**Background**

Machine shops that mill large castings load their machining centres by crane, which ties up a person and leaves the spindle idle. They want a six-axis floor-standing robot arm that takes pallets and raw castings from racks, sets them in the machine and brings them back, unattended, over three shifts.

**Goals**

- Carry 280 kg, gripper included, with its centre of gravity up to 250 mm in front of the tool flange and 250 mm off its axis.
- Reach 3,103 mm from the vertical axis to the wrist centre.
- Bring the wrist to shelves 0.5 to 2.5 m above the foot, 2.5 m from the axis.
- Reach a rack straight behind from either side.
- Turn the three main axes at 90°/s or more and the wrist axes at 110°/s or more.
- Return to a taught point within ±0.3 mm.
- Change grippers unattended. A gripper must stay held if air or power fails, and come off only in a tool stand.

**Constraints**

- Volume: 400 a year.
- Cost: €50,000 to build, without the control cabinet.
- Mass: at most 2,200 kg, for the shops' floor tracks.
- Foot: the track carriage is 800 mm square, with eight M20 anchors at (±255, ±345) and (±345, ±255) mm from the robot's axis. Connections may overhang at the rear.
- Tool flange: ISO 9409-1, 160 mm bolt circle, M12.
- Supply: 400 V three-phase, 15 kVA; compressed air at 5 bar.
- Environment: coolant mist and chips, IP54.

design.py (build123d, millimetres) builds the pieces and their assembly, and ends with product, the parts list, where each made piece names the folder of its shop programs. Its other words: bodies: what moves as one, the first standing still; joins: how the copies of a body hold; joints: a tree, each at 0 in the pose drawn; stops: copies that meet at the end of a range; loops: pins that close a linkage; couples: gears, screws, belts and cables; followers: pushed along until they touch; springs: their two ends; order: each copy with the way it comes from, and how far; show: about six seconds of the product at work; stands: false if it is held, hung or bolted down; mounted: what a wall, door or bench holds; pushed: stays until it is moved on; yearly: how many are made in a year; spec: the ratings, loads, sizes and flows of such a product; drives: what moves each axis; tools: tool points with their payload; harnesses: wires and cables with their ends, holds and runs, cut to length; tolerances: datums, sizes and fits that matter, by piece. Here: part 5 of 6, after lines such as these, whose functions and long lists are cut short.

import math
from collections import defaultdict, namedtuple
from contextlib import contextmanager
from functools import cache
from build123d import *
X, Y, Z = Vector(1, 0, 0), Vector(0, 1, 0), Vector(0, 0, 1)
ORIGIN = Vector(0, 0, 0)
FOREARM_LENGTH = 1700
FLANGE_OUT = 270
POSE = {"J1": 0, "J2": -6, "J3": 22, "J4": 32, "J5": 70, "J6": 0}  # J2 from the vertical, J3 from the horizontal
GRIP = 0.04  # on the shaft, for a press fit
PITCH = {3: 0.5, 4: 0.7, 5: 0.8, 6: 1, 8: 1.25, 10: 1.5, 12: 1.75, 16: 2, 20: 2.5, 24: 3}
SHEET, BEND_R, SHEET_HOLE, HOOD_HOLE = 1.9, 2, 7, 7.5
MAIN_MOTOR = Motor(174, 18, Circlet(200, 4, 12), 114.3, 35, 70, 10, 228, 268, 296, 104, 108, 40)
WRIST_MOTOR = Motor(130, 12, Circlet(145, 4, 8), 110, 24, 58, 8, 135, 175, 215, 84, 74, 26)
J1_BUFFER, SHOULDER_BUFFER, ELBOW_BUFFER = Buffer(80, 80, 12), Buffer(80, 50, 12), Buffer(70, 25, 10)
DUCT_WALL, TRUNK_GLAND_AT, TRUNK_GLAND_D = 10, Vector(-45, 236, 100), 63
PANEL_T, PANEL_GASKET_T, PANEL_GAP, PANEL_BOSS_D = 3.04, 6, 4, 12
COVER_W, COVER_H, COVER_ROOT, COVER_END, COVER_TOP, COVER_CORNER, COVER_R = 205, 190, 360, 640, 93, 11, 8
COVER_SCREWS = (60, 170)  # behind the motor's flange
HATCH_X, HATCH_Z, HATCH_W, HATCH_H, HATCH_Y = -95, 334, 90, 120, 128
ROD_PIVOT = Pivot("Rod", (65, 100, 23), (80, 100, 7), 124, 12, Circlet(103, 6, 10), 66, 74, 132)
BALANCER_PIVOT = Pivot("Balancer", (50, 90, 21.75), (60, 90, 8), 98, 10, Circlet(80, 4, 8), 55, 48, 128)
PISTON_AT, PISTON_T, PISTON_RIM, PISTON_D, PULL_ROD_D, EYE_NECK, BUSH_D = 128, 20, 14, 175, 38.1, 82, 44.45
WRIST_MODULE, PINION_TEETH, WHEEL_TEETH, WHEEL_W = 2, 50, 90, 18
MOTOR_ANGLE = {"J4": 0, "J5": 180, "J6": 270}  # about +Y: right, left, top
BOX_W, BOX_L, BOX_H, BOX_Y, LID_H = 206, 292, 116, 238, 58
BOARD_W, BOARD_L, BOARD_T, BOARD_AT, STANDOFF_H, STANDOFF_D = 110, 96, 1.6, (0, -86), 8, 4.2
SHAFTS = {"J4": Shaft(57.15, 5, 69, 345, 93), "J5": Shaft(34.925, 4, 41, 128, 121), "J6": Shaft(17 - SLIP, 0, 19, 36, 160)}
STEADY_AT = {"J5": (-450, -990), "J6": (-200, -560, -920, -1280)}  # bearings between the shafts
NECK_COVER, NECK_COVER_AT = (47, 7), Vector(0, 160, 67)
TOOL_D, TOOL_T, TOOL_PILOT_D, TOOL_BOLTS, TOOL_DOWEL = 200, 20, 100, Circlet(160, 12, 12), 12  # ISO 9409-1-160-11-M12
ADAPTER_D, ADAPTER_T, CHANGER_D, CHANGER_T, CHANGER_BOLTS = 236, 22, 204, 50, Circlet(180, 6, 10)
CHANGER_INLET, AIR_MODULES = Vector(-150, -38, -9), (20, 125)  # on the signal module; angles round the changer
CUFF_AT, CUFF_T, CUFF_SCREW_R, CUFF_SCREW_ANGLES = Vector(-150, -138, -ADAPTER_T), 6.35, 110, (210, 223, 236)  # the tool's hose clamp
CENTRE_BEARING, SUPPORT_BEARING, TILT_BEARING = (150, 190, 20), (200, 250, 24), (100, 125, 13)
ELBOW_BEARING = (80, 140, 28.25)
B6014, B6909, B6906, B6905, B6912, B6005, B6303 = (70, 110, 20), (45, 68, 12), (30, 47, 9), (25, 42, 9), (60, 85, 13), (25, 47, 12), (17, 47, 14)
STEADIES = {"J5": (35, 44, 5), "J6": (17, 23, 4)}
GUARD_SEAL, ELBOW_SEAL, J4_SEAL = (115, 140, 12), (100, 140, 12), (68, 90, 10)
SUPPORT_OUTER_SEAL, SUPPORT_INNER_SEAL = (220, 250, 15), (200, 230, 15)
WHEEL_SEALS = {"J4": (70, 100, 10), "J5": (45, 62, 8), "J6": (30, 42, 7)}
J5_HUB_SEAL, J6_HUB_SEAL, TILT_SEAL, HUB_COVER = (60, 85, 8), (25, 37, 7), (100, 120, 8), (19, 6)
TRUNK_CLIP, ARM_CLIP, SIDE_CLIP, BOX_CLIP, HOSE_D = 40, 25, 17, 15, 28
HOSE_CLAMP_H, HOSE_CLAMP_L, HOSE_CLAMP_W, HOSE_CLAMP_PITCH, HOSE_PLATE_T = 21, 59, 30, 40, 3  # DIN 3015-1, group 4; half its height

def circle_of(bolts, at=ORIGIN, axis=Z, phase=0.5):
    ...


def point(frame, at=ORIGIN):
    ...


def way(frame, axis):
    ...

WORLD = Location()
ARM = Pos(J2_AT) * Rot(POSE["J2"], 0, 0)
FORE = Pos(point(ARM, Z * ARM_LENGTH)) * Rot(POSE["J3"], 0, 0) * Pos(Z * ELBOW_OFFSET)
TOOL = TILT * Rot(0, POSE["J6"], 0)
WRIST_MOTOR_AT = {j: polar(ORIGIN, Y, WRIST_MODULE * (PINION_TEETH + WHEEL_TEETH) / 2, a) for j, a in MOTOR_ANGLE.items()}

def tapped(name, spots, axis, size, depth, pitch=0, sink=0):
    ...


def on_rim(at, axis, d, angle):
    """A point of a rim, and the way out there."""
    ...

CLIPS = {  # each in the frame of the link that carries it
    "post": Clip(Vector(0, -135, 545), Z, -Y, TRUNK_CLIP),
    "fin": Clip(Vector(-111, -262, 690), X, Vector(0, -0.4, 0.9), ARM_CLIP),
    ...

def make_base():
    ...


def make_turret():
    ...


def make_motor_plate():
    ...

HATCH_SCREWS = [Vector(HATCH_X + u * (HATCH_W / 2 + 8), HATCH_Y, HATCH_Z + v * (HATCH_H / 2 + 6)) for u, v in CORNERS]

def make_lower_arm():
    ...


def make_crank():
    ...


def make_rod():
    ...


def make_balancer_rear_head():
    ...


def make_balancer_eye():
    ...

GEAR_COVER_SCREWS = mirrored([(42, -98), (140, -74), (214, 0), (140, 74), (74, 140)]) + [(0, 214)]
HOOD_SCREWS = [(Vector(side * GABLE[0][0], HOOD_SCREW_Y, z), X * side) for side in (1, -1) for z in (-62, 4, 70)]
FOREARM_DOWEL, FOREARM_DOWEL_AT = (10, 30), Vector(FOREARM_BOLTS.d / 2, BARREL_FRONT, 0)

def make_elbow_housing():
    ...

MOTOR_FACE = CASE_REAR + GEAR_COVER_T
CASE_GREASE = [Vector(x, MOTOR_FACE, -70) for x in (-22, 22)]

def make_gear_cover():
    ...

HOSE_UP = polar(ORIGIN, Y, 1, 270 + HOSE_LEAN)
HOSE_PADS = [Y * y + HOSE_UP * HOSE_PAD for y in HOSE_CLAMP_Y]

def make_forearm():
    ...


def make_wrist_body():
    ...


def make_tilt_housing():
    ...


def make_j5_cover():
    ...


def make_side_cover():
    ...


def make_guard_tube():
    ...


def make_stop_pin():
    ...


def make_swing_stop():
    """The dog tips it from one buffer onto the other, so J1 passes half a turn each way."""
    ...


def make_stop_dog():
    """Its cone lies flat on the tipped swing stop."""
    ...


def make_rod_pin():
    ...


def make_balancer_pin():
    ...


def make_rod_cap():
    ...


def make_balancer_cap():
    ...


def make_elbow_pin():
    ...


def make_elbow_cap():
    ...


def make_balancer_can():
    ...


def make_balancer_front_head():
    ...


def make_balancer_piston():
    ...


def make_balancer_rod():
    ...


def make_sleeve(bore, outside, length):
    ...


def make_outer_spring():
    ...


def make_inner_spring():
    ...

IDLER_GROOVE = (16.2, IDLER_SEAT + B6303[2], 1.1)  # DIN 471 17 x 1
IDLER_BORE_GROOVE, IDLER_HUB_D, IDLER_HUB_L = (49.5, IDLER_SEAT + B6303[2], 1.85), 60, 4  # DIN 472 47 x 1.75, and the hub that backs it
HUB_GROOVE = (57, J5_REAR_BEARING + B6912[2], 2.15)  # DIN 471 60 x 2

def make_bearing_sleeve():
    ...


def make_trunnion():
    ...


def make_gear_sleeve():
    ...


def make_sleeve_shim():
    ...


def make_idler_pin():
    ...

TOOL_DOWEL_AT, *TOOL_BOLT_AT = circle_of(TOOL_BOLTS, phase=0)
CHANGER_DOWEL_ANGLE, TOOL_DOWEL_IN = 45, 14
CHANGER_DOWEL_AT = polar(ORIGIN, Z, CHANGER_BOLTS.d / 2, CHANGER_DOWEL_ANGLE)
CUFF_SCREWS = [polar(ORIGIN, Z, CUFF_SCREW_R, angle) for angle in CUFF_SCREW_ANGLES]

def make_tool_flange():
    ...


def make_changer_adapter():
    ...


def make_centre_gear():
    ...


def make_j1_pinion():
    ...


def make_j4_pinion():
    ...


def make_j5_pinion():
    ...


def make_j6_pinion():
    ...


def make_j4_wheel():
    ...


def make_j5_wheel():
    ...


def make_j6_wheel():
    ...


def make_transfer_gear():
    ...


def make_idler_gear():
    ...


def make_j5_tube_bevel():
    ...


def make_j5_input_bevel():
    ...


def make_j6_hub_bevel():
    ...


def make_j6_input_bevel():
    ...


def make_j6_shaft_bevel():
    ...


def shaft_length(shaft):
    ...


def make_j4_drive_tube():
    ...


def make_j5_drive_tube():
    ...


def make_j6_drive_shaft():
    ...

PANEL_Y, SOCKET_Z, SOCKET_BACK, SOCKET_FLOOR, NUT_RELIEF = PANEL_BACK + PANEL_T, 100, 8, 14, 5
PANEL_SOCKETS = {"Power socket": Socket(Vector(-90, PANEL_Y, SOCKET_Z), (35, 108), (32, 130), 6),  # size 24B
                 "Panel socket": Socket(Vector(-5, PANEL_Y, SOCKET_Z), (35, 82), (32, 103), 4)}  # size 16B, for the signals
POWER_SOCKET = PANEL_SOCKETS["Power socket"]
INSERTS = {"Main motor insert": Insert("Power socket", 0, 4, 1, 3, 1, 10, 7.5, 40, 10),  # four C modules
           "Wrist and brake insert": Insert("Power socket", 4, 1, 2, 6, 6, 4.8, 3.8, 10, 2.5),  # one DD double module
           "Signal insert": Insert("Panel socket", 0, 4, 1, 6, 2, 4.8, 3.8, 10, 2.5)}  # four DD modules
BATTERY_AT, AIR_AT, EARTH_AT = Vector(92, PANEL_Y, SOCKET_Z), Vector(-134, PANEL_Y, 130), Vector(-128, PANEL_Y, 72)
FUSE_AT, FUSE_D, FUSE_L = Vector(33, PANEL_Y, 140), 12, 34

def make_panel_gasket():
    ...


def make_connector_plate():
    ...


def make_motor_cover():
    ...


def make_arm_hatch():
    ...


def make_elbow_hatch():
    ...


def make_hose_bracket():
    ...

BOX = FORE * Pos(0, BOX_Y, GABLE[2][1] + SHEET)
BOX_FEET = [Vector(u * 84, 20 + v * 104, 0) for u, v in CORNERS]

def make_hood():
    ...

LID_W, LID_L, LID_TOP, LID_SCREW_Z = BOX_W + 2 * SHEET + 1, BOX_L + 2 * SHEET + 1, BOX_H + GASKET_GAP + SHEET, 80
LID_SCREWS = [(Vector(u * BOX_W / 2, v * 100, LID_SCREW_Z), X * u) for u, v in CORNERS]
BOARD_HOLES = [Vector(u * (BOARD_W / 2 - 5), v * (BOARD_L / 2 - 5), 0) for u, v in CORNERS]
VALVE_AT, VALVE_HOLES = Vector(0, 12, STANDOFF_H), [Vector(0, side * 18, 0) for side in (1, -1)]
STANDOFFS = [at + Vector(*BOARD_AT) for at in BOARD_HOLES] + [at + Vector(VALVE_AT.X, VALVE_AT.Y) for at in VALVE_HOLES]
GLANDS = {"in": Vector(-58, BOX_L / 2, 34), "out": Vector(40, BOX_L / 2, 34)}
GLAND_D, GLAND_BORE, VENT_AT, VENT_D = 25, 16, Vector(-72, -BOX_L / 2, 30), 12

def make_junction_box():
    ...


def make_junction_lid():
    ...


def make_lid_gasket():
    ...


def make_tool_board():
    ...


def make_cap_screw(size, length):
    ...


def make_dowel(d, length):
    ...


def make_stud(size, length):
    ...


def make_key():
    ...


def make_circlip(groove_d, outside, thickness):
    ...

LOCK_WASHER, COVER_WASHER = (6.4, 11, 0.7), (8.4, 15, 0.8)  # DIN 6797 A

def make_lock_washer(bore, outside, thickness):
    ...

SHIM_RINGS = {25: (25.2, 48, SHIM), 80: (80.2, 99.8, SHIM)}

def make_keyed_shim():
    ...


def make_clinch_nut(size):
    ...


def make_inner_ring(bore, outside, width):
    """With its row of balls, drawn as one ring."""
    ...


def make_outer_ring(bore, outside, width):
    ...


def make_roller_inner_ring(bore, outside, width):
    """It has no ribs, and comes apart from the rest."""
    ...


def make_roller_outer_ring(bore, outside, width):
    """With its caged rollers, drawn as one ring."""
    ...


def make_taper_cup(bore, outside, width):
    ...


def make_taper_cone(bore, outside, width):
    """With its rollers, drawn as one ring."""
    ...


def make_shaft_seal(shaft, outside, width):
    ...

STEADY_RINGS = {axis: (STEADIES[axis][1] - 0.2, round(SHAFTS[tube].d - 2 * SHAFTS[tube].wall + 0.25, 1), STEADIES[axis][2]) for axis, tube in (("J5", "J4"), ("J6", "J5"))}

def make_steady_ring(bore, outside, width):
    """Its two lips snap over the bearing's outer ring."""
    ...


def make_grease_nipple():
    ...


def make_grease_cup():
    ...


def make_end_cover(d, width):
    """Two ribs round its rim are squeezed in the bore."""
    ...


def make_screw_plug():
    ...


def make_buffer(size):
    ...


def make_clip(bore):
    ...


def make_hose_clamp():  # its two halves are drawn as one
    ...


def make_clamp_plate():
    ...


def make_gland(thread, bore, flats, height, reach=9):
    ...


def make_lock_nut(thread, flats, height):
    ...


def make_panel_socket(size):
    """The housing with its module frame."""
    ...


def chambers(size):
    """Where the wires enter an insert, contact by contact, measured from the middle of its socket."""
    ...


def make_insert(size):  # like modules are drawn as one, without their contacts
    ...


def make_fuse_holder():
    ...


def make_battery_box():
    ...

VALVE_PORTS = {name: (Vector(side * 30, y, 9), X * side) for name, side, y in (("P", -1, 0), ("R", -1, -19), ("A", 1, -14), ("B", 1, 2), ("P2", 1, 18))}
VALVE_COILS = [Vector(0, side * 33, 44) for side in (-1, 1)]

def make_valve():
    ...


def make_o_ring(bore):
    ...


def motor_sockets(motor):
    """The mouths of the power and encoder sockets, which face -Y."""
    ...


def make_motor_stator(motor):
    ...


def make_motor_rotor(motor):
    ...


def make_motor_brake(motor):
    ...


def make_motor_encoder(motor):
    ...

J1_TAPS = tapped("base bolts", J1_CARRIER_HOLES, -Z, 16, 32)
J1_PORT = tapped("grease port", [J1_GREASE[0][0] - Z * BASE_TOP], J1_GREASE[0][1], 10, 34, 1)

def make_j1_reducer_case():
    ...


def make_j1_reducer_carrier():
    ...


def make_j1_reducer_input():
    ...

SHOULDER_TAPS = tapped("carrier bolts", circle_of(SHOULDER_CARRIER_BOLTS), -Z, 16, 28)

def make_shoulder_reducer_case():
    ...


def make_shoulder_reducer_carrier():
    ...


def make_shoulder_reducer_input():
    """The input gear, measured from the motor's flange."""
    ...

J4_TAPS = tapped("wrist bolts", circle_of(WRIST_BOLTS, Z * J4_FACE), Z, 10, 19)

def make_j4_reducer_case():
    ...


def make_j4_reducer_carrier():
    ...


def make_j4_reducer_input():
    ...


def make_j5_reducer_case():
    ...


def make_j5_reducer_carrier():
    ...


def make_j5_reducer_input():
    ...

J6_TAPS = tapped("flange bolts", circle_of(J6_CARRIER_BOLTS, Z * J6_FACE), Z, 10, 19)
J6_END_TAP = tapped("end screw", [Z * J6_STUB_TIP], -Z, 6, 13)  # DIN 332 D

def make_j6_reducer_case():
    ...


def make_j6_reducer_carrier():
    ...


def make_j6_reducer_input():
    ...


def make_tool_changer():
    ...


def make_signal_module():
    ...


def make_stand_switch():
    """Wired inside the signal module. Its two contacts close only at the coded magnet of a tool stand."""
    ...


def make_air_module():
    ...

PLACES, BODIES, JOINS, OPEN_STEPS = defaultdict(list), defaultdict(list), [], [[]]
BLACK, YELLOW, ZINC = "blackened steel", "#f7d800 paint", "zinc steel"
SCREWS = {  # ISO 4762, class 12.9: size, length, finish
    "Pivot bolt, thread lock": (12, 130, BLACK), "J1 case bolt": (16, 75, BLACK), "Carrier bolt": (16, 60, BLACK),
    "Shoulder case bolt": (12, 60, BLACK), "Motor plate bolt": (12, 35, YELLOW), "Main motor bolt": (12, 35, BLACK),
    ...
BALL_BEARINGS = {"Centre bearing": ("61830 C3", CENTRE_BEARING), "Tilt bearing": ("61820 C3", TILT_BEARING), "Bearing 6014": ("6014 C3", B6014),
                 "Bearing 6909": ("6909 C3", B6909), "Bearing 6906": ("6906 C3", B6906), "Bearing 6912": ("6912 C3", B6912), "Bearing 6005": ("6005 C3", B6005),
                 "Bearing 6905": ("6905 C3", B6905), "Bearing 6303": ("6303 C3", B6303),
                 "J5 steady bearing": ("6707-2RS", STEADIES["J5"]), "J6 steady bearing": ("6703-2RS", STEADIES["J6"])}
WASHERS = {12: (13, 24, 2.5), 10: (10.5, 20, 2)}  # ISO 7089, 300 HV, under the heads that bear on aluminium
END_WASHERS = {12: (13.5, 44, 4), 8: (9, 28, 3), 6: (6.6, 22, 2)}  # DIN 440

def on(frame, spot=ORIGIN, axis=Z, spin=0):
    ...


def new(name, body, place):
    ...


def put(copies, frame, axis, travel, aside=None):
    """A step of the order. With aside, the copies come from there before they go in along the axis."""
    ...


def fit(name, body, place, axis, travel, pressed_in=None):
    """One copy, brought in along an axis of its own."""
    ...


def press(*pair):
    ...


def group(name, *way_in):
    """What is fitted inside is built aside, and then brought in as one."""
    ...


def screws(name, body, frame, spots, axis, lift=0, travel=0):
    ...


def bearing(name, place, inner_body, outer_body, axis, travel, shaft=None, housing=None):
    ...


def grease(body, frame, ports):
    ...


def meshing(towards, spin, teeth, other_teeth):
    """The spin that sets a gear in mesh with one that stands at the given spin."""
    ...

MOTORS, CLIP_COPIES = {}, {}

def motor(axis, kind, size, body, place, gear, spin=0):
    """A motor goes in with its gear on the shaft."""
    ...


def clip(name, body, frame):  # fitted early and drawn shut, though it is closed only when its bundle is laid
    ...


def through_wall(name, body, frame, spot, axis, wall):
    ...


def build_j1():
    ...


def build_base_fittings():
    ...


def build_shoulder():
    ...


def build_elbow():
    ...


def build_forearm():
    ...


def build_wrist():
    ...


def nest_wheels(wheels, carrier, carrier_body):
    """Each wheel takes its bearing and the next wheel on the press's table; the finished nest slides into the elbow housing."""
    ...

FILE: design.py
def build_wrist_drives():
    lines = {axis: on(FORE, ORIGIN, Y, 0 if axis == "J4" else POSE["J4"]) for axis in SHAFTS}
    shafts = []
    for (axis, size), name, outer_body in zip(SHAFTS.items(), ("J4 drive tube", "J5 drive tube", "J6 drive shaft"), (None, "J4 shaft", "J5 shaft")):
        body, line = f"{axis} shaft", lines[axis]
        with group(body, line, Z, shaft_length(size) + 80):
            shaft = fit(name, body, line * Pos(Z * (size.front - FOREARM_LENGTH)), Z, 10)
            for z in STEADY_AT.get(axis, ()):
                inner, outer = bearing(f"{axis} steady bearing", line * Pos(Z * z), body, outer_body, -Z, FOREARM_LENGTH + z)
                ring = fit(f"{axis} steady ring", outer_body, line * Pos(Z * z), -Z, FOREARM_LENGTH + z, shafts[-1])
                JOINS.append([inner, shaft, "glue"])
                press(outer, ring)
        shafts.append(shaft)
    nest_wheels(list(zip(lines.items(), shafts, ("Bearing 6014", "Bearing 6909", "Bearing 6906"))), "Elbow housing-1", "forearm")
    fit("Gear cover", "forearm", FORE, Y, 30)  # on flange sealant, which isn't drawn
    screws("Gear cover screw", "forearm", FORE, [Vector(x, MOTOR_FACE, z) for x, z in GEAR_COVER_SCREWS], Y)
    grease("forearm", FORE, [(spot, Y) for spot in CASE_GREASE])
    for axis, sockets in (("J4", -90), ("J5", 90), ("J6", 0)):
        spin = meshing(MOTOR_ANGLE[axis], 0 if axis == "J4" else POSE["J4"], WHEEL_TEETH, PINION_TEETH)
        motor(axis, "Wrist motor", WRIST_MOTOR, "forearm", on(FORE, WRIST_MOTOR_AT[axis] + Y * MOTOR_FACE, -Y, sockets), f"{axis} pinion", -spin - sockets)


CHANGER = on(TOOL, -Y * (FLANGE_OUT + ADAPTER_T), -Y)


def build_equipment():
    face = on(TOOL, -Y * FLANGE_OUT, -Y)
    with group("changer adapter", face, Z, 30):
        adapter = fit("Changer adapter", "flange", face, Z, 10)
        fit("Tool dowel", "flange", face * Pos(CHANGER_DOWEL_AT + Z * (ADAPTER_T - TOOL_DOWEL_IN)), Z, 20, adapter)
        fit("Hose bracket", "flange", face * Pos(-Z * CUFF_T), -Z, 20)
        screws("Bracket screw, thread lock", "flange", face, CUFF_SCREWS, -Z, CUFF_T)
    screws("Adapter bolt, thread lock", "flange", face, TOOL_BOLT_AT, Z, ADAPTER_T - 13)
    put([new("Tool changer", "flange", CHANGER), *[new(f"Changer {part}", "flange", CHANGER * Rot(0, 0, 180)) for part in ("signal module", "stand switch")],
         *[new("Changer air module", "flange", CHANGER * Rot(0, 0, angle)) for angle in AIR_MODULES]], CHANGER, Z, 50)
    screws("Changer bolt", "flange", CHANGER, circle_of(CHANGER_BOLTS, phase=0.25), Z, CHANGER_T - 14)
    for body, place in [*[("forearm", on(FORE, pad, HOSE_UP)) for pad in HOSE_PADS], ("flange", on(CHANGER, CUFF_AT))]:
        fit("Hose clamp", body, place, Z, 20)
        fit("Hose clamp plate", body, place * Pos(Z * 2 * HOSE_CLAMP_H), Z, 20)
        screws("Hose clamp screw, thread lock", body, place, [X * side * HOSE_CLAMP_PITCH / 2 for side in (1, -1)], Z, 2 * HOSE_CLAMP_H + HOSE_PLATE_T)
    with group("hood", FORE, Z, 360):
        hood = fit("Hood", "forearm", FORE, Z, 10)
        for foot in BOX_FEET:
            fit("Clinch nut M6", "forearm", on(BOX, foot - Z * SHEET, -Z), Z, 5, hood)
    for side in (X, -X):
        screws("Screw M6x12", "forearm", FORE, [spot for spot, out in HOOD_SCREWS if out == side], side, SHEET)
    with group("junction box", BOX, Z, 30):
        box = fit("Junction box", "forearm", BOX, Z, 10)
        for spot in STANDOFFS:
            fit("Standoff", "forearm", on(BOX, spot), -Z, 10, box)
        for size, spot, out in [(4, *seat) for seat in LID_SCREWS] + [(6, CLIPS["box"].screw, X)]:
            fit(f"Clinch nut M{size}", "forearm", on(BOX, spot - out * SHEET, -out), Z, 5, box)
        for spot in GLANDS.values():
            through_wall("Cable gland", "forearm", BOX, spot, Y, SHEET)
        through_wall("Silencer", "forearm", BOX, VENT_AT, -Y, SHEET)
        clip("box", "forearm", BOX)
        board = BOX * Pos(*BOARD_AT, STANDOFF_H)
        fit("Tool board", "forearm", board, Z, BOX_H)
        screws("Board screw", "forearm", board, BOARD_HOLES, Z, BOARD_T)
        fit("Changer valve", "forearm", BOX * Pos(VALVE_AT), Z, BOX_H)
        screws("Valve screw", "forearm", BOX * Pos(VALVE_AT), VALVE_HOLES, Z, 18)
    screws("Screw M6x12", "forearm", BOX, BOX_FEET, Z, SHEET)
    with group("junction lid", BOX, Z, 70):
        top = on(BOX, Z * LID_TOP, -Z)
        JOINS.append([fit("Junction lid", "forearm", top, Z, 10), fit("Lid gasket", "forearm", top * Pos(Z * SHEET), Z, LID_H), "glue"])
    for side in (X, -X):
        screws("Screw M4x8", "forearm", BOX, [spot for spot, out in LID_SCREWS if out == side], side, (LID_W - BOX_W) / 2)
    fit("Arm hatch", "lower arm", on(ARM, Vector(HATCH_X, HATCH_Y, HATCH_Z), Y), Z, 20)
    screws("Screw M6x12", "lower arm", ARM, HATCH_SCREWS, Y, SHEET)


build_j1()
build_shoulder()
build_elbow()
build_forearm()
build_wrist()
build_wrist_drives()
build_base_fittings()
build_equipment()


# ================================================================ Wiring
# The controller stands in its own cabinet and plugs into the two sockets of the base.
#   Motors, 400 V three-phase from six servo amplifiers: J1 to J3 32 A in 10 mm2, J4 to J6 8.5 A in 1.5 mm2, at 1.55 N m per A; power socket.
#     Its 40 A modules: one each for the phases of J1, J2 and J3, and a fourth for their earths. Its 10 A double module: J4 to J6.
#   Brakes, 90 V DC and 0.4 A each from six brake outputs; the power socket's double module. Springs apply them.
#   Earth, 10 mm2 from the PE screw of the power socket's frame, which mates first, to the earth screw of the plate.
#   Encoders, 5 V and 0.3 A each, and a serial pair to the amplifier, in a screened cable each; signal socket.
#   Encoder memory, 6 V from the battery box, through its fuse and two splices to the contacts of all six cables in the signal socket.
#   Tool, 24 V and 0.5 A, in two cables from the signal socket to the tool board, which fuses it, and on to the changer's signal module.
#     They carry the changer's three sensors, and two outputs and two inputs for the gripper.
#   Air, 5 bar from the inlet in the base to the valve block, and through it to both air modules, which shut when the tool comes off.
#   Tool release takes two valves in series, each fed through its own contact of the stand switch; without current either keeps it locked.
#     First valve: +24V, contact, STAND, coil, the board's transistor on UNLOCK. The controller reads STAND and stops if it stays closed.
#     Second valve: the cabinet's safety output RELEASE, contact, DOCKED, coil, GND.
#   The stop buttons and the fence switch open two contactors in the cabinet, which cut the amplifiers, the brake outputs and RELEASE.

SENSOR_NETS, GRIPPER_NETS = ["LOCKED", "UNLOCKED", "PRESENT"], ["CLOSE", "OPEN", "CLOSED", "OPENED"]
BASE_NETS = ["24V_IN", "GND", "STAND", "UNLOCK", *SENSOR_NETS, *GRIPPER_NETS, "RELEASE"]
TOOL_NETS = ["+24V", "GND", "STAND", *SENSOR_NETS, *GRIPPER_NETS, "RELEASE", "DOCKED"]
TOOL_AMPS = {"24V_IN": 0.5, "+24V": 0.3, "GND": 0.5, **dict.fromkeys(("STAND", "RELEASE", "DOCKED", "CLOSE", "OPEN"), 0.125)}
CORE_COLOURS = ["brown", "white", "green", "yellow", "grey", "pink"]
SIGNAL_CABLE, AIR_HOSE, PILOT_HOSE = "6x0.25 screened robot cable, twisted pairs", {"kind": "PU hose", "d": 6}, {"kind": "PU hose", "d": 4}
FRAME_EARTH_AT = POWER_SOCKET.at + Vector(-8, -SOCKET_BACK, -49)  # the PE screw of the module frame
DOUBLE_MODULE_ROWS = ["J4", "J1", "J5", "J2", "J6", "J3"]  # six contacts for each axis; the rows of J1 to J3 carry only their brakes


def terminal(copy, by, frame, spot, out, **ways):
    return {"on": copy, "by": by, "at": list(point(frame, spot)), **{word: list(way(frame, axis)) for word, axis in {"out": out, **ways}.items()}}


def insert(name):
    """The back of a socket's insert. Its crimp contacts are pushed in once the wires are threaded and the plate is equipped."""
    size, frame = INSERTS[name], PLACES[name][0]
    spots = chambers(size)
    return {**terminal(f"{size.socket}-1", f"crimp contacts {len(spots)}", frame, (spots[0] + spots[-1]) / 2, -Z), "drawn": f"{name}-1",
            "pins": {str(pin): list(point(frame, spot)) for pin, spot in enumerate(spots, 1)},
            "amps": size.amps, "mm2": size.mm2, "fitted_in_place": True, "after": "Battery box-1"}


def hold(copy, frame, spot, along):
    return {**({"by": copy} if copy else {}), "at": list(point(frame, spot)), "along": list(way(frame, Vector(along).normalized()))}


def clipped(*names):
    return {name: hold(*CLIP_COPIES[name], CLIPS[name].centre, CLIPS[name].along) for name in names}


def run(start, length, end, frame=WORLD, spots=(), cover="sleeve"):
    return {"via": [start, length, *[list(point(frame, spot)) for spot in spots], end], **({"cover": cover} if cover else {})}


def motor_ends(axis, **leaving):
    unit, (power, encoder) = MOTORS[axis], motor_sockets(MOTORS[axis]["size"])
    plug = "M40 6" if unit["size"] is MAIN_MOTOR else "M17 6"
    ends = {f"{axis} power": terminal(unit["stator"], plug, unit["place"], power, -Y), f"{axis} encoder": terminal(unit["encoder"], "M12 8", unit["place"], encoder, -Y)}
    return {name: {**end, **leaving, "keyed": f"keyway turned for {axis}"} for name, end in ends.items()}


def motor_wires(row, axis):
    size, amps = (10, 32) if MOTORS[axis]["size"] is MAIN_MOTOR else (1.5, 8.5)
    contacts = [f"wrist and brakes.{6 * DOUBLE_MODULE_ROWS.index(axis) + pin}" for pin in range(1, 7)]
    if MOTORS[axis]["size"] is MAIN_MOTOR:  # the phases have a 40 A module to themselves, and the earth lies in the fourth
        contacts[:4] = [f"power.{3 * row + pin}" for pin in (1, 2, 3)] + [f"power.{10 + row}"]
    cores = [*[(f"{axis} {phase}", size, colour, amps) for phase, colour in zip("UVW", ("brown", "black", "grey"))], ("PE", size, "green-yellow", 0),
             (f"{axis} BRAKE+", 0.5, "red", 0.4), (f"{axis} BRAKE-", 0.5, "white", 0.4)]
    return [[net, contacts[pin - 1], f"{axis} power.{pin}", f"{area} mm2 flex 600 V {colour}", load] for pin, (net, area, colour, load) in enumerate(cores, 1)]


def signal_cable(start, first, end, nets, last=0):
    """first and last: how many contacts lie before the cable's own at either end."""
    return {"kind": SIGNAL_CABLE, "from": start, "to": end,
            "cores": [[net, str(first + pin), str(last + pin), colour, amps] for pin, ((net, amps), colour) in enumerate(zip(nets.items(), CORE_COLOURS), 1)]}


def tool_cores(nets, first):
    return {net: TOOL_AMPS.get(net, 0.01) for net in nets[first:first + 6]}


def splice(spot, along):
    return {"by": "splice", "at": list(spot), "along": list(along)}


def module_port(k, side):
    return terminal(f"Changer air module-{k}", "fitting", CHANGER * Rot(0, 0, AIR_MODULES[k - 1]), (120, side * 34, 28), Y * side)


def valve_port(name):
    return terminal("Changer valve-1", "fitting", BOX * Pos(VALVE_AT), *VALVE_PORTS[name])


IN_BOX = {"after": "@junction box"}
ARM_HARNESS = {
    "name": "Arm", "after": "@J6 motor",
    "ends": {"power": insert("Main motor insert"), "wrist and brakes": insert("Wrist and brake insert"), "signal": insert("Signal insert"),
             "battery": terminal("Battery box-1", "JST VH 2", WORLD, BATTERY_AT - Y * 6, -Y, row=X),
             "fuse": terminal("Battery fuse-1", "solder", WORLD, FUSE_AT - Y * FUSE_L, -Y, row=Z) | {"pitch": 5},
             "air": terminal("Air inlet-1", "fitting", WORLD, AIR_AT - Y * 9, -Y),
             "plus": splice((58, 272, 122), -X), "minus": splice((26, 312, 112), Y),
             **motor_ends("J1"), **motor_ends("J2", exit=list(Y)), **motor_ends("J3", exit=list(Y)),
             **motor_ends("J4", exit=list(way(FORE, -Z))), **motor_ends("J5", exit=list(way(FORE, -Z))), **motor_ends("J6"),
             "board": {"board": "Tool board-1", "ref": "J1", "fitted_in_place": True, "keyed": "white housing and header", **IN_BOX},
             "valve": valve_port("P") | IN_BOX},
    "holds": {**clipped("post", "fin", "right", "left", "rib", "flank", "gable"), "base": hold("Trunk gland-1", WORLD, TRUNK_GLAND_AT + Y * 3, -Y),
              "gland": hold("Cable gland-1", BOX, GLANDS["in"] + Y * 8, -Y) | IN_BOX, "cells": hold(None, WORLD, (88, 310, 130), -Y),
              "J1": hold(None, WORLD, (-205, -290, 560), (-0.4, 1, 0)), "J2": hold(None, WORLD, (-500, -200, 810), (-0.6, -1, 0)),
              "J3": hold(None, WORLD, (500, -200, 810), (0.6, -1, 0)), "wrist": hold(None, FORE, (-135, 310, -108), (1, 0.6, 0))},
    "runs": [run("power", 176, "base", cover="ties"), run("wrist and brakes", 182, "base", cover="ties"),
             run("signal", 172, "base", cover="ties"), run("air", 228, "base", cover=None),
             run("battery", 100, "cells", cover=None), run("fuse", 95, "cells", cover=None), run("cells", 60, "plus", cover=None),
             run("plus", 60, "minus", cover="ties"), run("minus", 100, "signal", cover="ties"),
             run("base", 770, "post", WORLD, [(-12, 70, 115), (0, 0, 230), (0, 0, 440), (0, -35, 535)]),
             run("post", 590, "right", WORLD, [(50, -250, 567), (160, -240, 567), (220, -120, 570), (270, -55, 610)]),
             run("post", 405, "J1", WORLD, [(-30, -290, 560), (-120, -355, 555)]),
             run("J1", 365, "left", WORLD, [(-230, -130, 565), (-270, -55, 610)]),
             *[run(name, 330, axis, WORLD, [(side * 330, -75, 775), (side * 430, -125, 810)]) for name, axis, side in (("left", "J2", -1), ("right", "J3", 1))],
             run("J1", 265, "J1 power"), run("J1", 375, "J1 encoder", cover=None),
             *[run(axis, 163, f"{axis} power") for axis in ("J2", "J3")], *[run(axis, 244, f"{axis} encoder", cover=None) for axis in ("J2", "J3")],
             run("post", 225, "fin"), run("fin", 662, "rib", ARM, [(HATCH_X, -20, 0)]),
             run("rib", 505, "flank", ARM, [(-135, -35, 510), (-190, -50, 610)]),
             run("flank", 485, "gable", ARM, [(-232, -75, 950), (-235, -50, 1090)], "spiral"),
             run("gable", 235, "wrist", FORE, [(-205, 230, -110)]),
             *[run("wrist", length, f"{axis} power") for axis, length in (("J4", 215), ("J5", 160), ("J6", 195))],
             *[run("wrist", length, f"{axis} encoder", cover=None) for axis, length in (("J4", 265), ("J5", 160), ("J6", 235))],
             run("wrist", 570, "gland", FORE, [(-75, 400, -90), (-70, 435, 20), (-60, 465, 200), (-58, 455, 268)]),
             run("gland", 330, "board", BOX, [(-55, 20, 60), (-40, -60, 92)], None), run("gland", 175, "valve", BOX, [(-66, 50, 22)], None)],
    "wires": [*[wire for row, axis in enumerate(POSE) for wire in motor_wires(row, axis)],
              ["CELL+", "battery.1", "fuse.1", "0.5 mm2 red", 0.01], ["BAT+", "fuse.2", "plus.1", "0.5 mm2 red", 0.01], ["BAT-", "battery.2", "minus.1", "0.5 mm2 black", 0.01],
              *[[net, f"{end}.1", f"signal.{6 * row + pin}", f"0.25 mm2 {colour}", 0.01]
                for row in range(len(POSE)) for net, end, pin, colour in (("BAT+", "plus", 5, "red"), ("BAT-", "minus", 6, "black"))]],
    "cables": [*[signal_cable("signal", 6 * row, f"{axis} encoder",
                              {f"{axis} 5V": 0.3, f"{axis} 0V": 0.3, f"{axis} DATA+": 0.02, f"{axis} DATA-": 0.02, "BAT+": 0.01, "BAT-": 0.01})
                 for row, axis in enumerate(POSE)],
               *[signal_cable("signal", 36 + first, "board", tool_cores(BASE_NETS, first), first) for first in (0, 6)], {**AIR_HOSE, "from": "air", "to": "valve"}],
}
EARTH_LEAD = {
    "name": "Earth", "after": "Earth screw-1",
    "ends": {"frame": terminal("Power socket-1", "ferrule", WORLD, FRAME_EARTH_AT, -Y),
             "earth": terminal("Earth screw-1", "ring M6", WORLD, EARTH_AT - Y * (PANEL_T + LOCK_WASHER[2]), Z, row=-Y)},
    "runs": [run("earth", 160, "frame", WORLD, [(-128, 380, 102), (-124, 345, 85), (-106, 352, 54)], None)],
    "wires": [["PE", "frame.1", "earth.1", "10 mm2 flex green-yellow", 0]],
}
VALVE_LEADS = [{
    "name": f"Valve {k}", **IN_BOX,
    "ends": {"board": {"board": "Tool board-1", "ref": ref}, "coil": terminal("Changer valve-1", "lead", BOX * Pos(VALVE_AT), VALVE_COILS[k - 1], Z, row=X)},
    "runs": [run("board", length, "coil", BOX, [spot], "twisted")],
    "wires": [[feed, "board.1", "coil.1", "AWG24 red", 0.125], [back, "board.2", "coil.2", "AWG24 black", 0.125]],
} for k, ref, feed, back, length, spot in ((1, "J3", "STAND", "VALVE", 95, (8, -45, 72)), (2, "J4", "DOCKED", "GND", 235, (-10, -40, 88)))]
EXHAUST_HOSE = {
    "name": "Exhaust", **IN_BOX,
    "ends": {"valve": valve_port("R"), "silencer": terminal("Silencer-1", "fitting", BOX, VENT_AT + Y * 9, Y)},
    "runs": [run("valve", 170, "silencer", BOX, [(-72, -50, 22)], None)],
    "cables": [{**AIR_HOSE, "from": "valve", "to": "silencer"}],
}
TOOL_HARNESS = {
    "name": "Tool", **IN_BOX,
    "ends": {"board": {"board": "Tool board-1", "ref": "J2", "fitted_in_place": True, "keyed": "red housing and header"},
             **{name: valve_port(name) for name in ("A", "B", "P2")},
             **{name: terminal("Changer signal module-1", "M12 8", CHANGER, CHANGER_INLET + X * x, -Y) | {"keyed": f"keyway turned for the {name}"}
                for name, x in (("changer", -11), ("gripper", 11))},
             **{name: terminal("Tool changer-1", "fitting", CHANGER, *on_rim(Z * z, Z, CHANGER_D, 218)) for name, z in (("lock", 14), ("unlock", 30))},
             "tool air": module_port(1, -1)},
    "holds": {"gland": hold("Cable gland-2", BOX, GLANDS["out"] + Y * 8, Y), **clipped("box"),
              **{name: hold(f"Hose clamp-{k}", FORE, pad + HOSE_UP * HOSE_CLAMP_H, -Y) for k, (name, pad) in enumerate(zip(("root", "tip"), HOSE_PADS), 1)},
              "cuff": hold("Hose clamp-3", CHANGER, CUFF_AT + Z * HOSE_CLAMP_H, Y)},
    "runs": [run("board", 330, "gland", BOX, [(36, -60, 92), (40, 20, 62)], None),
             *[run(port, length, "gland", BOX, [spot], None) for port, length, spot in (("A", 205, (82, 35, 20)), ("B", 175, (72, 45, 22)), ("P2", 150, (62, 62, 24)))],
             run("gland", 470, "box", BOX, [(55, 215, 32), (110, 220, 26), (128, 150, 18)]),
             run("box", 610, "root", FORE, [(80, -90, 225), (0, -300, 145)]),
             run("root", 582, "tip", cover="conduit 21"),
             # Long enough for the whole range of J6
             run("tip", 1740, "cuff", FORE, [(-60, -1190, 105), (-150, -1290, 10), (-180, -1220, -110), (-200, -1000, -260), (-200, -945, -445),
                                           (-200, -1060, -510), (-200, -1230, -465), (-220, -1430, -340)], "conduit 21"),
             *[run("cuff", length, name, cover=None) for name, length in (("changer", 62), ("gripper", 62), ("lock", 112), ("unlock", 118))],
             run("cuff", 420, "tool air", CHANGER, [(-125, -92, 30), (-60, -112, 36), (40, -118, 32), (105, -62, 28)], None)],
    "cables": [*[signal_cable("board", first, name, tool_cores(TOOL_NETS, first)) for first, name in ((0, "changer"), (6, "gripper"))],
               {**PILOT_HOSE, "from": "A", "to": "unlock"}, {**PILOT_HOSE, "from": "B", "to": "lock"}, {**AIR_HOSE, "from": "P2", "to": "tool air"}],
}
MODULE_HOSE = {
    "name": "Air modules", **IN_BOX,
    "ends": {"first": module_port(1, 1), "second": module_port(2, -1)},
    "runs": [run("first", 168, "second", cover=None)],
    "cables": [{**AIR_HOSE, "from": "first", "to": "second"}],
}
HARNESSES = [ARM_HARNESS, EARTH_LEAD, *VALVE_LEADS, EXHAUST_HOSE, TOOL_HARNESS, MODULE_HOSE]


def placed(name, piece=None):
    """Every copy of a piece; a screw is found by its name."""
    piece = make_cap_screw(*SCREWS[name][:2]) if piece is None else piece
    return [place * piece for place in PLACES[name]]


if __name__ == "__main__":
    assembly = Compound(children=[
        *placed("Base", make_base()),  # Base
        *placed("Connector plate", make_connector_plate()),  # Connector plate
        *placed("Panel gasket", make_panel_gasket()),  # Panel gasket
        *placed("Swing stop", make_swing_stop()),  # Swing stop
        *placed("Stop pin", make_stop_pin()),  # Stop pin
        *placed("Guard tube", make_guard_tube()),  # Guard tube
        *placed("Centre gear", make_centre_gear()),  # Centre gear
        *placed("Turret", make_turret()),  # Turret
        *placed("Stop dog", make_stop_dog()),  # Stop dog
        *placed("J1 pinion", make_j1_pinion()),  # J1 pinion
        *placed("Lower arm", make_lower_arm()),  # Lower arm
        *placed("Arm hatch", make_arm_hatch()),  # Arm hatch
        *placed("Crank", make_crank()),  # Crank
        *placed("Motor plate", make_motor_plate()),  # Motor plate
        *placed("Motor cover", make_motor_cover()),  # Motor cover
        *placed("Rod pin", make_rod_pin()),  # Rod pin
        *placed("Rod cap", make_rod_cap()),  # Rod cap
        *placed("Balancer pin", make_balancer_pin()),  # Balancer pin
        *placed("Balancer cap", make_balancer_cap()),  # Balancer cap

        *placed("Balancer rod", make_balancer_rod()),  # Balancer rod
        *placed("Balancer piston", make_balancer_piston()),  # Balancer piston
        *placed("Inner spring", make_inner_spring()),  # Inner spring
        *placed("Outer spring", make_outer_spring()),  # Outer spring
        *placed("Balancer can", make_balancer_can()),  # Balancer can
        *placed("Balancer rear head", make_balancer_rear_head()),  # Balancer rear head
        *placed("Balancer front head", make_balancer_front_head()),  # Balancer front head
        *placed("Balancer eye", make_balancer_eye()),  # Balancer eye
        *placed("Elbow housing", make_elbow_housing()),  # Elbow housing
        *placed("Elbow pin", make_elbow_pin()),  # Elbow pin
        *placed("Elbow cap", make_elbow_cap()),  # Elbow cap
        *placed("Elbow hatch", make_elbow_hatch()),  # Elbow hatch
        *placed("Rod", make_rod()),  # Rod
        *placed("Forearm", make_forearm()),  # Forearm
        *placed("Wrist body", make_wrist_body()),  # Wrist body
        *placed("Bearing sleeve", make_bearing_sleeve()),  # Bearing sleeve
        *placed("J5 tube bevel", make_j5_tube_bevel()),  # J5 tube bevel
        *placed("J5 input bevel", make_j5_input_bevel()),  # J5 input bevel
        *placed("J6 hub bevel", make_j6_hub_bevel()),  # J6 hub bevel
        *placed("J6 input bevel", make_j6_input_bevel()),  # J6 input bevel
        *placed("J6 shaft bevel", make_j6_shaft_bevel()),  # J6 shaft bevel
        *placed("Tilt housing", make_tilt_housing()),  # Tilt housing
        *placed("J5 cover", make_j5_cover()),  # J5 cover
        *placed("Trunnion", make_trunnion()),  # Trunnion
        *placed("Gear sleeve", make_gear_sleeve()),  # Gear sleeve
        *placed("Sleeve shim", make_sleeve_shim()),  # Sleeve shim
        *placed("Transfer gear", make_transfer_gear()),  # Transfer gear
        *placed("Idler pin", make_idler_pin()),  # Idler pin
        *placed("Idler gear", make_idler_gear()),  # Idler gear
        *placed("Side cover", make_side_cover()),  # Side cover
        *placed("Tool flange", make_tool_flange()),  # Tool flange
        *placed("J4 drive tube", make_j4_drive_tube()),  # J4 drive tube
        *placed("J5 drive tube", make_j5_drive_tube()),  # J5 drive tube
        *placed("J6 drive shaft", make_j6_drive_shaft()),  # J6 drive shaft
        *placed("J4 wheel", make_j4_wheel()),  # J4 wheel
        *placed("J5 wheel", make_j5_wheel()),  # J5 wheel
        *placed("J6 wheel", make_j6_wheel()),  # J6 wheel
        *placed("J4 pinion", make_j4_pinion()),  # J4 pinion
        *placed("J5 pinion", make_j5_pinion()),  # J5 pinion
        *placed("J6 pinion", make_j6_pinion()),  # J6 pinion
        *placed("Gear cover", make_gear_cover()),  # Gear cover
        *placed("Changer adapter", make_changer_adapter()),  # Changer adapter
        *placed("Hose bracket", make_hose_bracket()),  # Hose bracket
        *placed("Hood", make_hood()),  # Hood
        *placed("Junction box", make_junction_box()),  # Junction box
        *placed("Junction lid", make_junction_lid()),  # Junction lid
        *placed("Lid gasket", make_lid_gasket()),  # Lid gasket
        *placed("Tool board", make_tool_board()),  # Tool board
        *placed("Main motor stator", make_motor_stator(MAIN_MOTOR)),  # Main motor stator
        *placed("Main motor rotor", make_motor_rotor(MAIN_MOTOR)),  # Main motor rotor
        *placed("Main motor brake", make_motor_brake(MAIN_MOTOR)),  # Main motor brake
        *placed("Main motor encoder", make_motor_encoder(MAIN_MOTOR)),  # Main motor encoder
        *placed("Wrist motor stator", make_motor_stator(WRIST_MOTOR)),  # Wrist motor stator
        *placed("Wrist motor rotor", make_motor_rotor(WRIST_MOTOR)),  # Wrist motor rotor
        *placed("Wrist motor brake", make_motor_brake(WRIST_MOTOR)),  # Wrist motor brake
        *placed("Wrist motor encoder", make_motor_encoder(WRIST_MOTOR)),  # Wrist motor encoder
        *placed("J1 reducer case", make_j1_reducer_case()),  # J1 reducer case
        *placed("J1 reducer carrier", make_j1_reducer_carrier()),  # J1 reducer carrier
        *placed("J1 reducer input", make_j1_reducer_input()),  # J1 reducer input
        *placed("Shoulder reducer case", make_shoulder_reducer_case()),  # Shoulder reducer case
        *placed("Shoulder reducer carrier", make_shoulder_reducer_carrier()),  # Shoulder reducer carrier
        *placed("Shoulder reducer input", make_shoulder_reducer_input()),  # Shoulder reducer input
        *placed("J4 reducer case", make_j4_reducer_case()),  # J4 reducer case
        *placed("J4 reducer carrier", make_j4_reducer_carrier()),  # J4 reducer carrier
        *placed("J4 reducer input", make_j4_reducer_input()),  # J4 reducer input
        *placed("J5 reducer case", make_j5_reducer_case()),  # J5 reducer case
        *placed("J5 reducer carrier", make_j5_reducer_carrier()),  # J5 reducer carrier
        *placed("J5 reducer input", make_j5_reducer_input()),  # J5 reducer input
        *placed("J6 reducer case", make_j6_reducer_case()),  # J6 reducer case
        *placed("J6 reducer carrier", make_j6_reducer_carrier()),  # J6 reducer carrier
        *placed("J6 reducer input", make_j6_reducer_input()),  # J6 reducer input
        *placed("Centre bearing inner ring", make_inner_ring(*CENTRE_BEARING)),  # Centre bearing inner ring
        *placed("Centre bearing outer ring", make_outer_ring(*CENTRE_BEARING)),  # Centre bearing outer ring
        *placed("Arm support bearing inner ring", make_roller_inner_ring(*SUPPORT_BEARING)),  # Arm support bearing inner ring
        *placed("Arm support bearing outer ring", make_roller_outer_ring(*SUPPORT_BEARING)),  # Arm support bearing outer ring
        *placed("Tilt bearing inner ring", make_inner_ring(*TILT_BEARING)),  # Tilt bearing inner ring
        *placed("Tilt bearing outer ring", make_outer_ring(*TILT_BEARING)),  # Tilt bearing outer ring
        *placed("Bearing 6014 inner ring", make_inner_ring(*B6014)),  # Bearing 6014 inner ring
        *placed("Bearing 6014 outer ring", make_outer_ring(*B6014)),  # Bearing 6014 outer ring
        *placed("Bearing 6909 inner ring", make_inner_ring(*B6909)),  # Bearing 6909 inner ring
        *placed("Bearing 6909 outer ring", make_outer_ring(*B6909)),  # Bearing 6909 outer ring
        *placed("Bearing 6906 inner ring", make_inner_ring(*B6906)),  # Bearing 6906 inner ring
        *placed("Bearing 6906 outer ring", make_outer_ring(*B6906)),  # Bearing 6906 outer ring
        *placed("Bearing 6905 inner ring", make_inner_ring(*B6905)),  # Bearing 6905 inner ring
        *placed("Bearing 6905 outer ring", make_outer_ring(*B6905)),  # Bearing 6905 outer ring
        *placed("Bearing 6912 inner ring", make_inner_ring(*B6912)),  # Bearing 6912 inner ring
        *placed("Bearing 6912 outer ring", make_outer_ring(*B6912)),  # Bearing 6912 outer ring
        *placed("Bearing 6005 inner ring", make_inner_ring(*B6005)),  # Bearing 6005 inner ring
        *placed("Bearing 6005 outer ring", make_outer_ring(*B6005)),  # Bearing 6005 outer ring
        *placed("Bearing 6303 inner ring", make_inner_ring(*B6303)),  # Bearing 6303 inner ring
        *placed("Bearing 6303 outer ring", make_outer_ring(*B6303)),  # Bearing 6303 outer ring
        *placed("J5 steady bearing inner ring", make_inner_ring(*STEADIES["J5"])),  # J5 steady bearing inner ring
        *placed("J5 steady bearing outer ring", make_outer_ring(*STEADIES["J5"])),  # J5 steady bearing outer ring
        *placed("J5 steady ring", make_steady_ring(*STEADY_RINGS["J5"])),  # J5 steady ring
        *placed("J6 steady bearing inner ring", make_inner_ring(*STEADIES["J6"])),  # J6 steady bearing inner ring
        *placed("J6 steady bearing outer ring", make_outer_ring(*STEADIES["J6"])),  # J6 steady bearing outer ring
        *placed("J6 steady ring", make_steady_ring(*STEADY_RINGS["J6"])),  # J6 steady ring
        *placed("Rod bearing inner ring", make_taper_cone(*ROD_PIVOT.bearing)),  # Rod bearing inner ring
        *placed("Rod bearing outer ring", make_taper_cup(*ROD_PIVOT.bearing)),  # Rod bearing outer ring
        *placed("Balancer bearing inner ring", make_taper_cone(*BALANCER_PIVOT.bearing)),  # Balancer bearing inner ring
        *placed("Balancer bearing outer ring", make_taper_cup(*BALANCER_PIVOT.bearing)),  # Balancer bearing outer ring
        *placed("Elbow bearing inner ring", make_taper_cone(*ELBOW_BEARING)),  # Elbow bearing inner ring
        *placed("Elbow bearing outer ring", make_taper_cup(*ELBOW_BEARING)),  # Elbow bearing outer ring
        *placed("Guard seal", make_shaft_seal(*GUARD_SEAL)),  # Guard seal
        *placed("Rod seal", make_shaft_seal(*ROD_PIVOT.seal)),  # Rod seal
        *placed("Balancer seal", make_shaft_seal(*BALANCER_PIVOT.seal)),  # Balancer seal
        *placed("Inner support seal", make_shaft_seal(*SUPPORT_INNER_SEAL)),  # Inner support seal
        *placed("Outer support seal", make_shaft_seal(*SUPPORT_OUTER_SEAL)),  # Outer support seal
        *placed("Elbow seal", make_shaft_seal(*ELBOW_SEAL)),  # Elbow seal
        *placed("J4 seal", make_shaft_seal(*J4_SEAL)),  # J4 seal
        *placed("J4 wheel seal", make_shaft_seal(*WHEEL_SEALS["J4"])),  # J4 wheel seal
        *placed("J5 wheel seal", make_shaft_seal(*WHEEL_SEALS["J5"])),  # J5 wheel seal
        *placed("J6 wheel seal", make_shaft_seal(*WHEEL_SEALS["J6"])),  # J6 wheel seal
        *placed("J5 hub seal", make_shaft_seal(*J5_HUB_SEAL)),  # J5 hub seal
        *placed("J6 hub seal", make_shaft_seal(*J6_HUB_SEAL)),  # J6 hub seal
        *placed("Tilt seal", make_shaft_seal(*TILT_SEAL)),  # Tilt seal
        *placed("Rod bush", make_sleeve(PULL_ROD_D + 0.08, BUSH_D + 2 * GRIP, PULL_ROD_D)),  # Rod bush
        *placed("Eye stud, thread lock", make_stud(20, 50)),  # Eye stud, thread lock
        *placed("Key", make_key()),  # Key
        *placed("Circlip 60", make_circlip(HUB_GROOVE[0], 69, 2)),  # Circlip 60
        *placed("Circlip 47", make_circlip(41, IDLER_BORE_GROOVE[0], 1.75)),  # Circlip 47
        *placed("Circlip 17", make_circlip(IDLER_GROOVE[0], 21, 1)),  # Circlip 17
        *placed("Cover dowel", make_dowel(8, 24)),  # Cover dowel
        *placed("Forearm dowel", make_dowel(*FOREARM_DOWEL)),  # Forearm dowel
        *placed("Tool dowel", make_dowel(TOOL_DOWEL, 28)),  # Tool dowel
        *placed("J1 buffer", make_buffer(J1_BUFFER)),  # J1 buffer
        *placed("Shoulder buffer", make_buffer(SHOULDER_BUFFER)),  # Shoulder buffer
        *placed("Elbow buffer", make_buffer(ELBOW_BUFFER)),  # Elbow buffer
        *placed("Grease nipple", make_grease_nipple()),  # Grease nipple
        *placed("Grease plug", make_screw_plug()),  # Grease plug
        *placed("Power socket", make_panel_socket(POWER_SOCKET)),  # Power socket
        *placed("Main motor insert", make_insert(INSERTS["Main motor insert"])),  # Main motor insert
        *placed("Wrist and brake insert", make_insert(INSERTS["Wrist and brake insert"])),  # Wrist and brake insert
        *placed("Panel socket", make_panel_socket(PANEL_SOCKETS["Panel socket"])),  # Panel socket
        *placed("Signal insert", make_insert(INSERTS["Signal insert"])),  # Signal insert
        *placed("Battery box", make_battery_box()),  # Battery box
        *placed("Air inlet", make_gland(14, 4, 17, 18)),  # Air inlet
        *placed("Air inlet nut", make_lock_nut(14, 17, 4)),  # Air inlet nut
        *placed("Cable gland", make_gland(GLAND_D, GLAND_BORE, 30, 26)),  # Cable gland
        *placed("Cable gland nut", make_lock_nut(GLAND_D, 30, 3.5)),  # Cable gland nut
        *placed("Trunk gland", make_gland(TRUNK_GLAND_D, TRUNK_CLIP, 72, 24, 18)),  # Trunk gland
        *placed("Trunk gland nut", make_lock_nut(TRUNK_GLAND_D, 72, 7)),  # Trunk gland nut
        *placed("Silencer", make_gland(VENT_D, 3, 17, 7)),  # Silencer
        *placed("Silencer nut", make_lock_nut(VENT_D, 15, 2.8)),  # Silencer nut
        *placed("Standoff", make_sleeve(3, STANDOFF_D, STANDOFF_H)),  # Standoff
        *placed("Clinch nut M4", make_clinch_nut(4)),  # Clinch nut M4
        *placed("Clinch nut M6", make_clinch_nut(6)),  # Clinch nut M6
        *placed("Changer valve", make_valve()),  # Changer valve
        *placed("Tool changer", make_tool_changer()),  # Tool changer
        *placed("Changer signal module", make_signal_module()),  # Changer signal module
        *placed("Changer stand switch", make_stand_switch()),  # Changer stand switch
        *placed("Changer air module", make_air_module()),  # Changer air module
        *placed("Hose clamp", make_hose_clamp()),  # Hose clamp
        *placed("Cable clip 40", make_clip(TRUNK_CLIP)),  # Cable clip 40
        *placed("Cable clip 25", make_clip(ARM_CLIP)),  # Cable clip 25
        *placed("Cable clip 17", make_clip(SIDE_CLIP)),  # Cable clip 17
        *placed("Cable clip 15", make_clip(BOX_CLIP)),  # Cable clip 15
        *placed("End washer M12", make_sleeve(*END_WASHERS[12])),  # End washer M12
        *placed("End washer M8", make_sleeve(*END_WASHERS[8])),  # End washer M8
        *placed("End washer M6", make_sleeve(*END_WASHERS[6])),  # End washer M6
        *placed("Washer M12", make_sleeve(*WASHERS[12])),  # Washer M12
        *placed("Washer M10", make_sleeve(*WASHERS[10])),  # Washer M10
        *placed("O-ring 118", make_o_ring(118)),  # O-ring 118
        *placed("O-ring 125", make_o_ring(125)),  # O-ring 125
        *placed("O-ring 160", make_o_ring(160)),  # O-ring 160
        *placed("O-ring 200", make_o_ring(200)),  # O-ring 200
        *placed("O-ring 224", make_o_ring(224)),  # O-ring 224
        *placed("O-ring 240", make_o_ring(240)),  # O-ring 240
        *placed("O-ring 345", make_o_ring(345)),  # O-ring 345
        *placed("O-ring 505", make_o_ring(505)),  # O-ring 505
        *placed("Earth lock washer", make_lock_washer(*LOCK_WASHER)),  # Earth lock washer
        *placed("Earth lock washer M8", make_lock_washer(*COVER_WASHER)),  # Earth lock washer M8
        *placed("Shim ring 25", make_sleeve(*SHIM_RINGS[25])),  # Shim ring 25
        *placed("Keyed shim", make_keyed_shim()),  # Keyed shim
        *placed("Shim ring 80", make_sleeve(*SHIM_RINGS[80])),  # Shim ring 80
        *placed("Grease cup nut", make_lock_nut(10, 17, 5)),  # Grease cup nut
        *placed("Battery fuse", make_fuse_holder()),  # Battery fuse
        *placed("Battery fuse nut", make_lock_nut(FUSE_D, 14, 4)),  # Battery fuse nut
        *placed("Hose clamp plate", make_clamp_plate()),  # Hose clamp plate
        *placed("Grease cup", make_grease_cup()),  # Grease cup
        *placed("Neck cover", make_end_cover(*NECK_COVER)),  # Neck cover
        *placed("Hub cover", make_end_cover(*HUB_COVER)),  # Hub cover
        *placed("Pivot bolt, thread lock"),  # Pivot bolt, thread lock
        *placed("J1 case bolt"),  # J1 case bolt
        *placed("Carrier bolt"),  # Carrier bolt
        *placed("Shoulder case bolt"),  # Shoulder case bolt
        *placed("Motor plate bolt"),  # Motor plate bolt
        *placed("Main motor bolt"),  # Main motor bolt
        *placed("Input gear bolt, thread lock"),  # Input gear bolt, thread lock
        *placed("Forearm bolt"),  # Forearm bolt
        *placed("Jack hole screw"),  # Jack hole screw
        *placed("Rod pivot bolt, thread lock"),  # Rod pivot bolt, thread lock
        *placed("Elbow pin bolt, thread lock"),  # Elbow pin bolt, thread lock
        *placed("Screw M10x30"),  # Screw M10x30
        *placed("Bracket screw, thread lock"),  # Bracket screw, thread lock
        *placed("End screw M12, thread lock"),  # End screw M12, thread lock
        *placed("Adapter bolt, thread lock"),  # Adapter bolt, thread lock
        *placed("Piston bolt, thread lock"),  # Piston bolt, thread lock
        *placed("Can screw, thread lock"),  # Can screw, thread lock
        *placed("J4 case bolt"),  # J4 case bolt
        *placed("Wrist bolt"),  # Wrist bolt
        *placed("J5 carrier bolt"),  # J5 carrier bolt
        *placed("Tool flange bolt, thread lock"),  # Tool flange bolt, thread lock
        *placed("Changer bolt"),  # Changer bolt
        *placed("Screw M8x20"),  # Screw M8x20
        *placed("Screw M8x25"),  # Screw M8x25
        *placed("Gear cover screw"),  # Gear cover screw
        *placed("J6 case bolt"),  # J6 case bolt
        *placed("Motor cover screw, thread lock"),  # Motor cover screw, thread lock
        *placed("Screw M6x12"),  # Screw M6x12
        *placed("Hose clamp screw, thread lock"),  # Hose clamp screw, thread lock
        *placed("Trunnion screw, thread lock"),  # Trunnion screw, thread lock
        *placed("Side cover screw"),  # Side cover screw
        *placed("Screw M4x8"),  # Screw M4x8
        *placed("Board screw"),  # Board screw
        *placed("Valve screw"),  # Valve screw
        *placed("Earth screw"),  # Earth screw
        *placed("Screw M4x10"),  # Screw M4x10
        *placed("Sleeve screw, thread lock"),  # Sleeve screw, thread lock
        *placed("End screw M8, thread lock"),  # End screw M8, thread lock
        *placed("End screw M6, thread lock"),  # End screw M6, thread lock
    ])


# ================================================================ The product

IRON, CAST_ALUMINIUM, C45, SHEET_STEEL = "ductile iron", "aluminium A356", "steel C45", "steel DC01"
GEAR_STEEL, TEMPERED_STEEL = "case-hardening steel 16MnCr5", "alloy steel 42CrMo4"
MADE = [
    (IRON, "#2e3138 paint", ["Base"]),
    (IRON, YELLOW, ["Turret", "Motor plate", "Lower arm", "Crank", "Rod", "Balancer rear head", "Balancer eye", "Elbow housing", "Wrist body", "Tilt housing"]),
    (CAST_ALUMINIUM, YELLOW, ["Forearm", "Gear cover", "J5 cover", "Side cover"]),
    (TEMPERED_STEEL, "ground steel", ["Centre gear", "J1 pinion", "J4 pinion", "J5 pinion", "J6 pinion", "J4 wheel", "J5 wheel", "J6 wheel"]),
    (GEAR_STEEL, "ground steel", ["Transfer gear", "Idler gear", "J5 tube bevel", "J5 input bevel", "J6 hub bevel", "J6 input bevel", "J6 shaft bevel"]),
    (TEMPERED_STEEL, "bright steel", ["Elbow pin", "Idler pin", "Balancer piston"]),
    (TEMPERED_STEEL, YELLOW, ["Rod pin", "Balancer pin"]),
    (C45, "bright steel", ["Guard tube", "Bearing sleeve", "Trunnion", "Gear sleeve", "J4 drive tube", "J5 drive tube", "J6 drive shaft"]),
    (C45, BLACK, ["Rod cap", "Balancer cap", "Elbow cap", "Tool flange", "Stop dog"]),
    (TEMPERED_STEEL, BLACK, ["Stop pin"]),
    (C45, YELLOW, ["Balancer front head", "Swing stop"]),
    ("stainless steel 304", "bright steel", ["Sleeve shim"]),
    ("foam", "black rubber", ["Lid gasket", "Panel gasket"]),
    ("structural steel S355", YELLOW, ["Balancer can"]),
    ("mild steel S235", BLACK, ["Hose bracket"]),
    ("hardened shaft steel", "ground steel", ["Balancer rod"]),
    ("spring steel", BLACK, ["Outer spring", "Inner spring"]),
    ("aluminium 6061-T6", "aluminium", ["Changer adapter"]),
    (SHEET_STEEL, YELLOW, ["Motor cover", "Arm hatch", "Hood"]),
    (SHEET_STEEL, "#2e3138 paint", ["Connector plate", "Elbow hatch"]),
    (SHEET_STEEL, "#f2f1ea paint", ["Junction box", "Junction lid"]),
    ("FR4", "green", ["Tool board"]),
]


def thread(male, d, start, end, pitch=0):
    return {"male": male, "d": d, "pitch": pitch or PITCH[d], "from": list(start), "to": list(end)}


def threads_of(holes):
    return [thread(False, holes.d, spot, spot - holes.axis * holes.depth, holes.pitch) for spot in holes.spots]


def bought(name, finish, material="steel", grams=None, threads=(), **more):
    return {"bought": name, "finish": finish, "material": material, **({"grams": grams} if grams else {}), **({"threads": list(threads)} if threads else {}), **more}


def motor_pieces(kind, size, name, grams):
    eyes = threads_of(tapped("", [Vector(0, COVER_TOP - SHEET, -z) for z in COVER_SCREWS], Y, 8, 16)) if size is MAIN_MOTOR else ()
    return {f"{kind} stator": bought(name, "black paint", grams=grams[0], threads=eyes),
            f"{kind} rotor": bought(name, "bright steel", grams=grams[1], threads=[thread(False, size.bolts.size, Z * size.reach, Z * (size.reach - 24))]),
            f"{kind} brake": bought(name, "black paint", grams=grams[2]),
            f"{kind} encoder": bought(name, "#c8201a plastic", "PC", grams[3])}


def reducer_pieces(kind, name, grams, taps=None, port=None, end_tap=None):
    return {f"{kind} reducer case": bought(name, "black paint", grams=grams[0], threads=threads_of(port) if port else ()),
            f"{kind} reducer carrier": bought(name, BLACK, grams=grams[1], threads=threads_of(taps) if taps else ()),
            f"{kind} reducer input": bought(name, "ground steel", grams=grams[2], threads=threads_of(end_tap) if end_tap else ())}


def sized(size):
    return " x ".join(f"{v:g}" for v in size)


# Motors are named by their torque at stall and their top speed.
# The reducers are built to order, so their ratios and flanges are those of no catalogue size
RATIO = {"J1": 67, "J2": 228, "J3": 228, "J4": 105, "J5": 105, "J6": 65}
CHANGER_NAME = "pneumatic tool changer, robot side, 300 kg, self-locking, with lock sensors, two-channel tool stand switch, signal and air modules"
POWER_SOCKET_NAME = ("heavy-duty bulkhead connector, size 24B, frame with a PE screw for 10 mm2, crimp inserts: "
                     "4 Han C modules (3 contacts, 40 A, 690 V, to 10 mm2), 1 Han DD double module (36 contacts, 10 A, 400 V, to 2.5 mm2)")
SIGNAL_SOCKET_NAME = "heavy-duty bulkhead connector, size 16B, frame, crimp inserts: 4 Han DD modules (12 contacts, 10 A, 250 V, to 2.5 mm2)"
BOUGHT = {
    **motor_pieces("Main motor", MAIN_MOTOR, "AC servo motor 7 kW, 50 N m, 32 A, 4000 rpm, 400 V, with brake 65 N m and absolute encoder", (25000, 13500, 5500, 600)),
    **motor_pieces("Wrist motor", WRIST_MOTOR, "AC servo motor 2.7 kW, 13 N m, 8.5 A, 4000 rpm, 400 V, with brake 16 N m and absolute encoder", (7500, 3800, 2300, 500)),
    **reducer_pieces("J1", "hollow cycloidal reducer RV-500C class, 570 mm, 67:1, with main bearings and seal", (58000, 88000, 9000), J1_TAPS, J1_PORT),
    **reducer_pieces("Shoulder", "cycloidal reducer RV-700N class, 395 mm, 228:1, with main bearings and seal", (27000, 62000, 2800), SHOULDER_TAPS),
    **reducer_pieces("J4", "hollow cycloidal reducer, 280 mm, 105:1, with main bearings and seal", (13000, 17000, 1400), J4_TAPS),
    **reducer_pieces("J5", "cycloidal reducer, 280 mm, 105:1, with main bearings and seal", (10500, 17000, 800)),
    **reducer_pieces("J6", "cycloidal reducer, 240 mm, 65:1, with main bearings and seal", (8000, 7500, 400), J6_TAPS, end_tap=J6_END_TAP),
    **{f"{name} {ring} ring": bought(f"deep groove ball bearing {code}, {sized(size)}", "ground steel", "bearing steel 100Cr6")
       for name, (code, size) in BALL_BEARINGS.items() for ring in ("inner", "outer")},
    **{f"{name} bearing {ring} ring": bought(f"taper roller bearing {code}, {sized(size)}", "ground steel", "bearing steel 100Cr6")
       for name, code, size in (("Rod", 32013, ROD_PIVOT.bearing), ("Balancer", 30210, BALANCER_PIVOT.bearing), ("Elbow", 30216, ELBOW_BEARING))
       for ring in ("inner", "outer")},
    **{f"Arm support bearing {ring} ring": bought(f"cylindrical roller bearing NU 1840 M C3, {sized(SUPPORT_BEARING)}", "ground steel", "bearing steel 100Cr6")
       for ring in ("inner", "outer")},
    **{f"{name} seal": bought(f"rotary shaft seal {sized(size)}, type A, nbr", "black rubber", "rubber NBR")
       for name, size in (("Guard", GUARD_SEAL), ("Rod", ROD_PIVOT.seal), ("Balancer", BALANCER_PIVOT.seal), ("Inner support", SUPPORT_INNER_SEAL),
                          ("Outer support", SUPPORT_OUTER_SEAL), ("Elbow", ELBOW_SEAL), ("J4", J4_SEAL), ("J5 hub", J5_HUB_SEAL), ("J6 hub", J6_HUB_SEAL),
                          ("Tilt", TILT_SEAL), *[(f"{axis} wheel", size) for axis, size in WHEEL_SEALS.items()])},
    **{f"{axis} steady ring": bought(f"rubber damping ring with two lips, for a bearing, {sized(size)}, NBR 80", "black rubber", "rubber NBR") for axis, size in STEADY_RINGS.items()},
    "Washer M12": {"bought": "ISO7089 M12", "finish": BLACK},
    "Washer M10": {"bought": "ISO7089 M10", "finish": YELLOW},
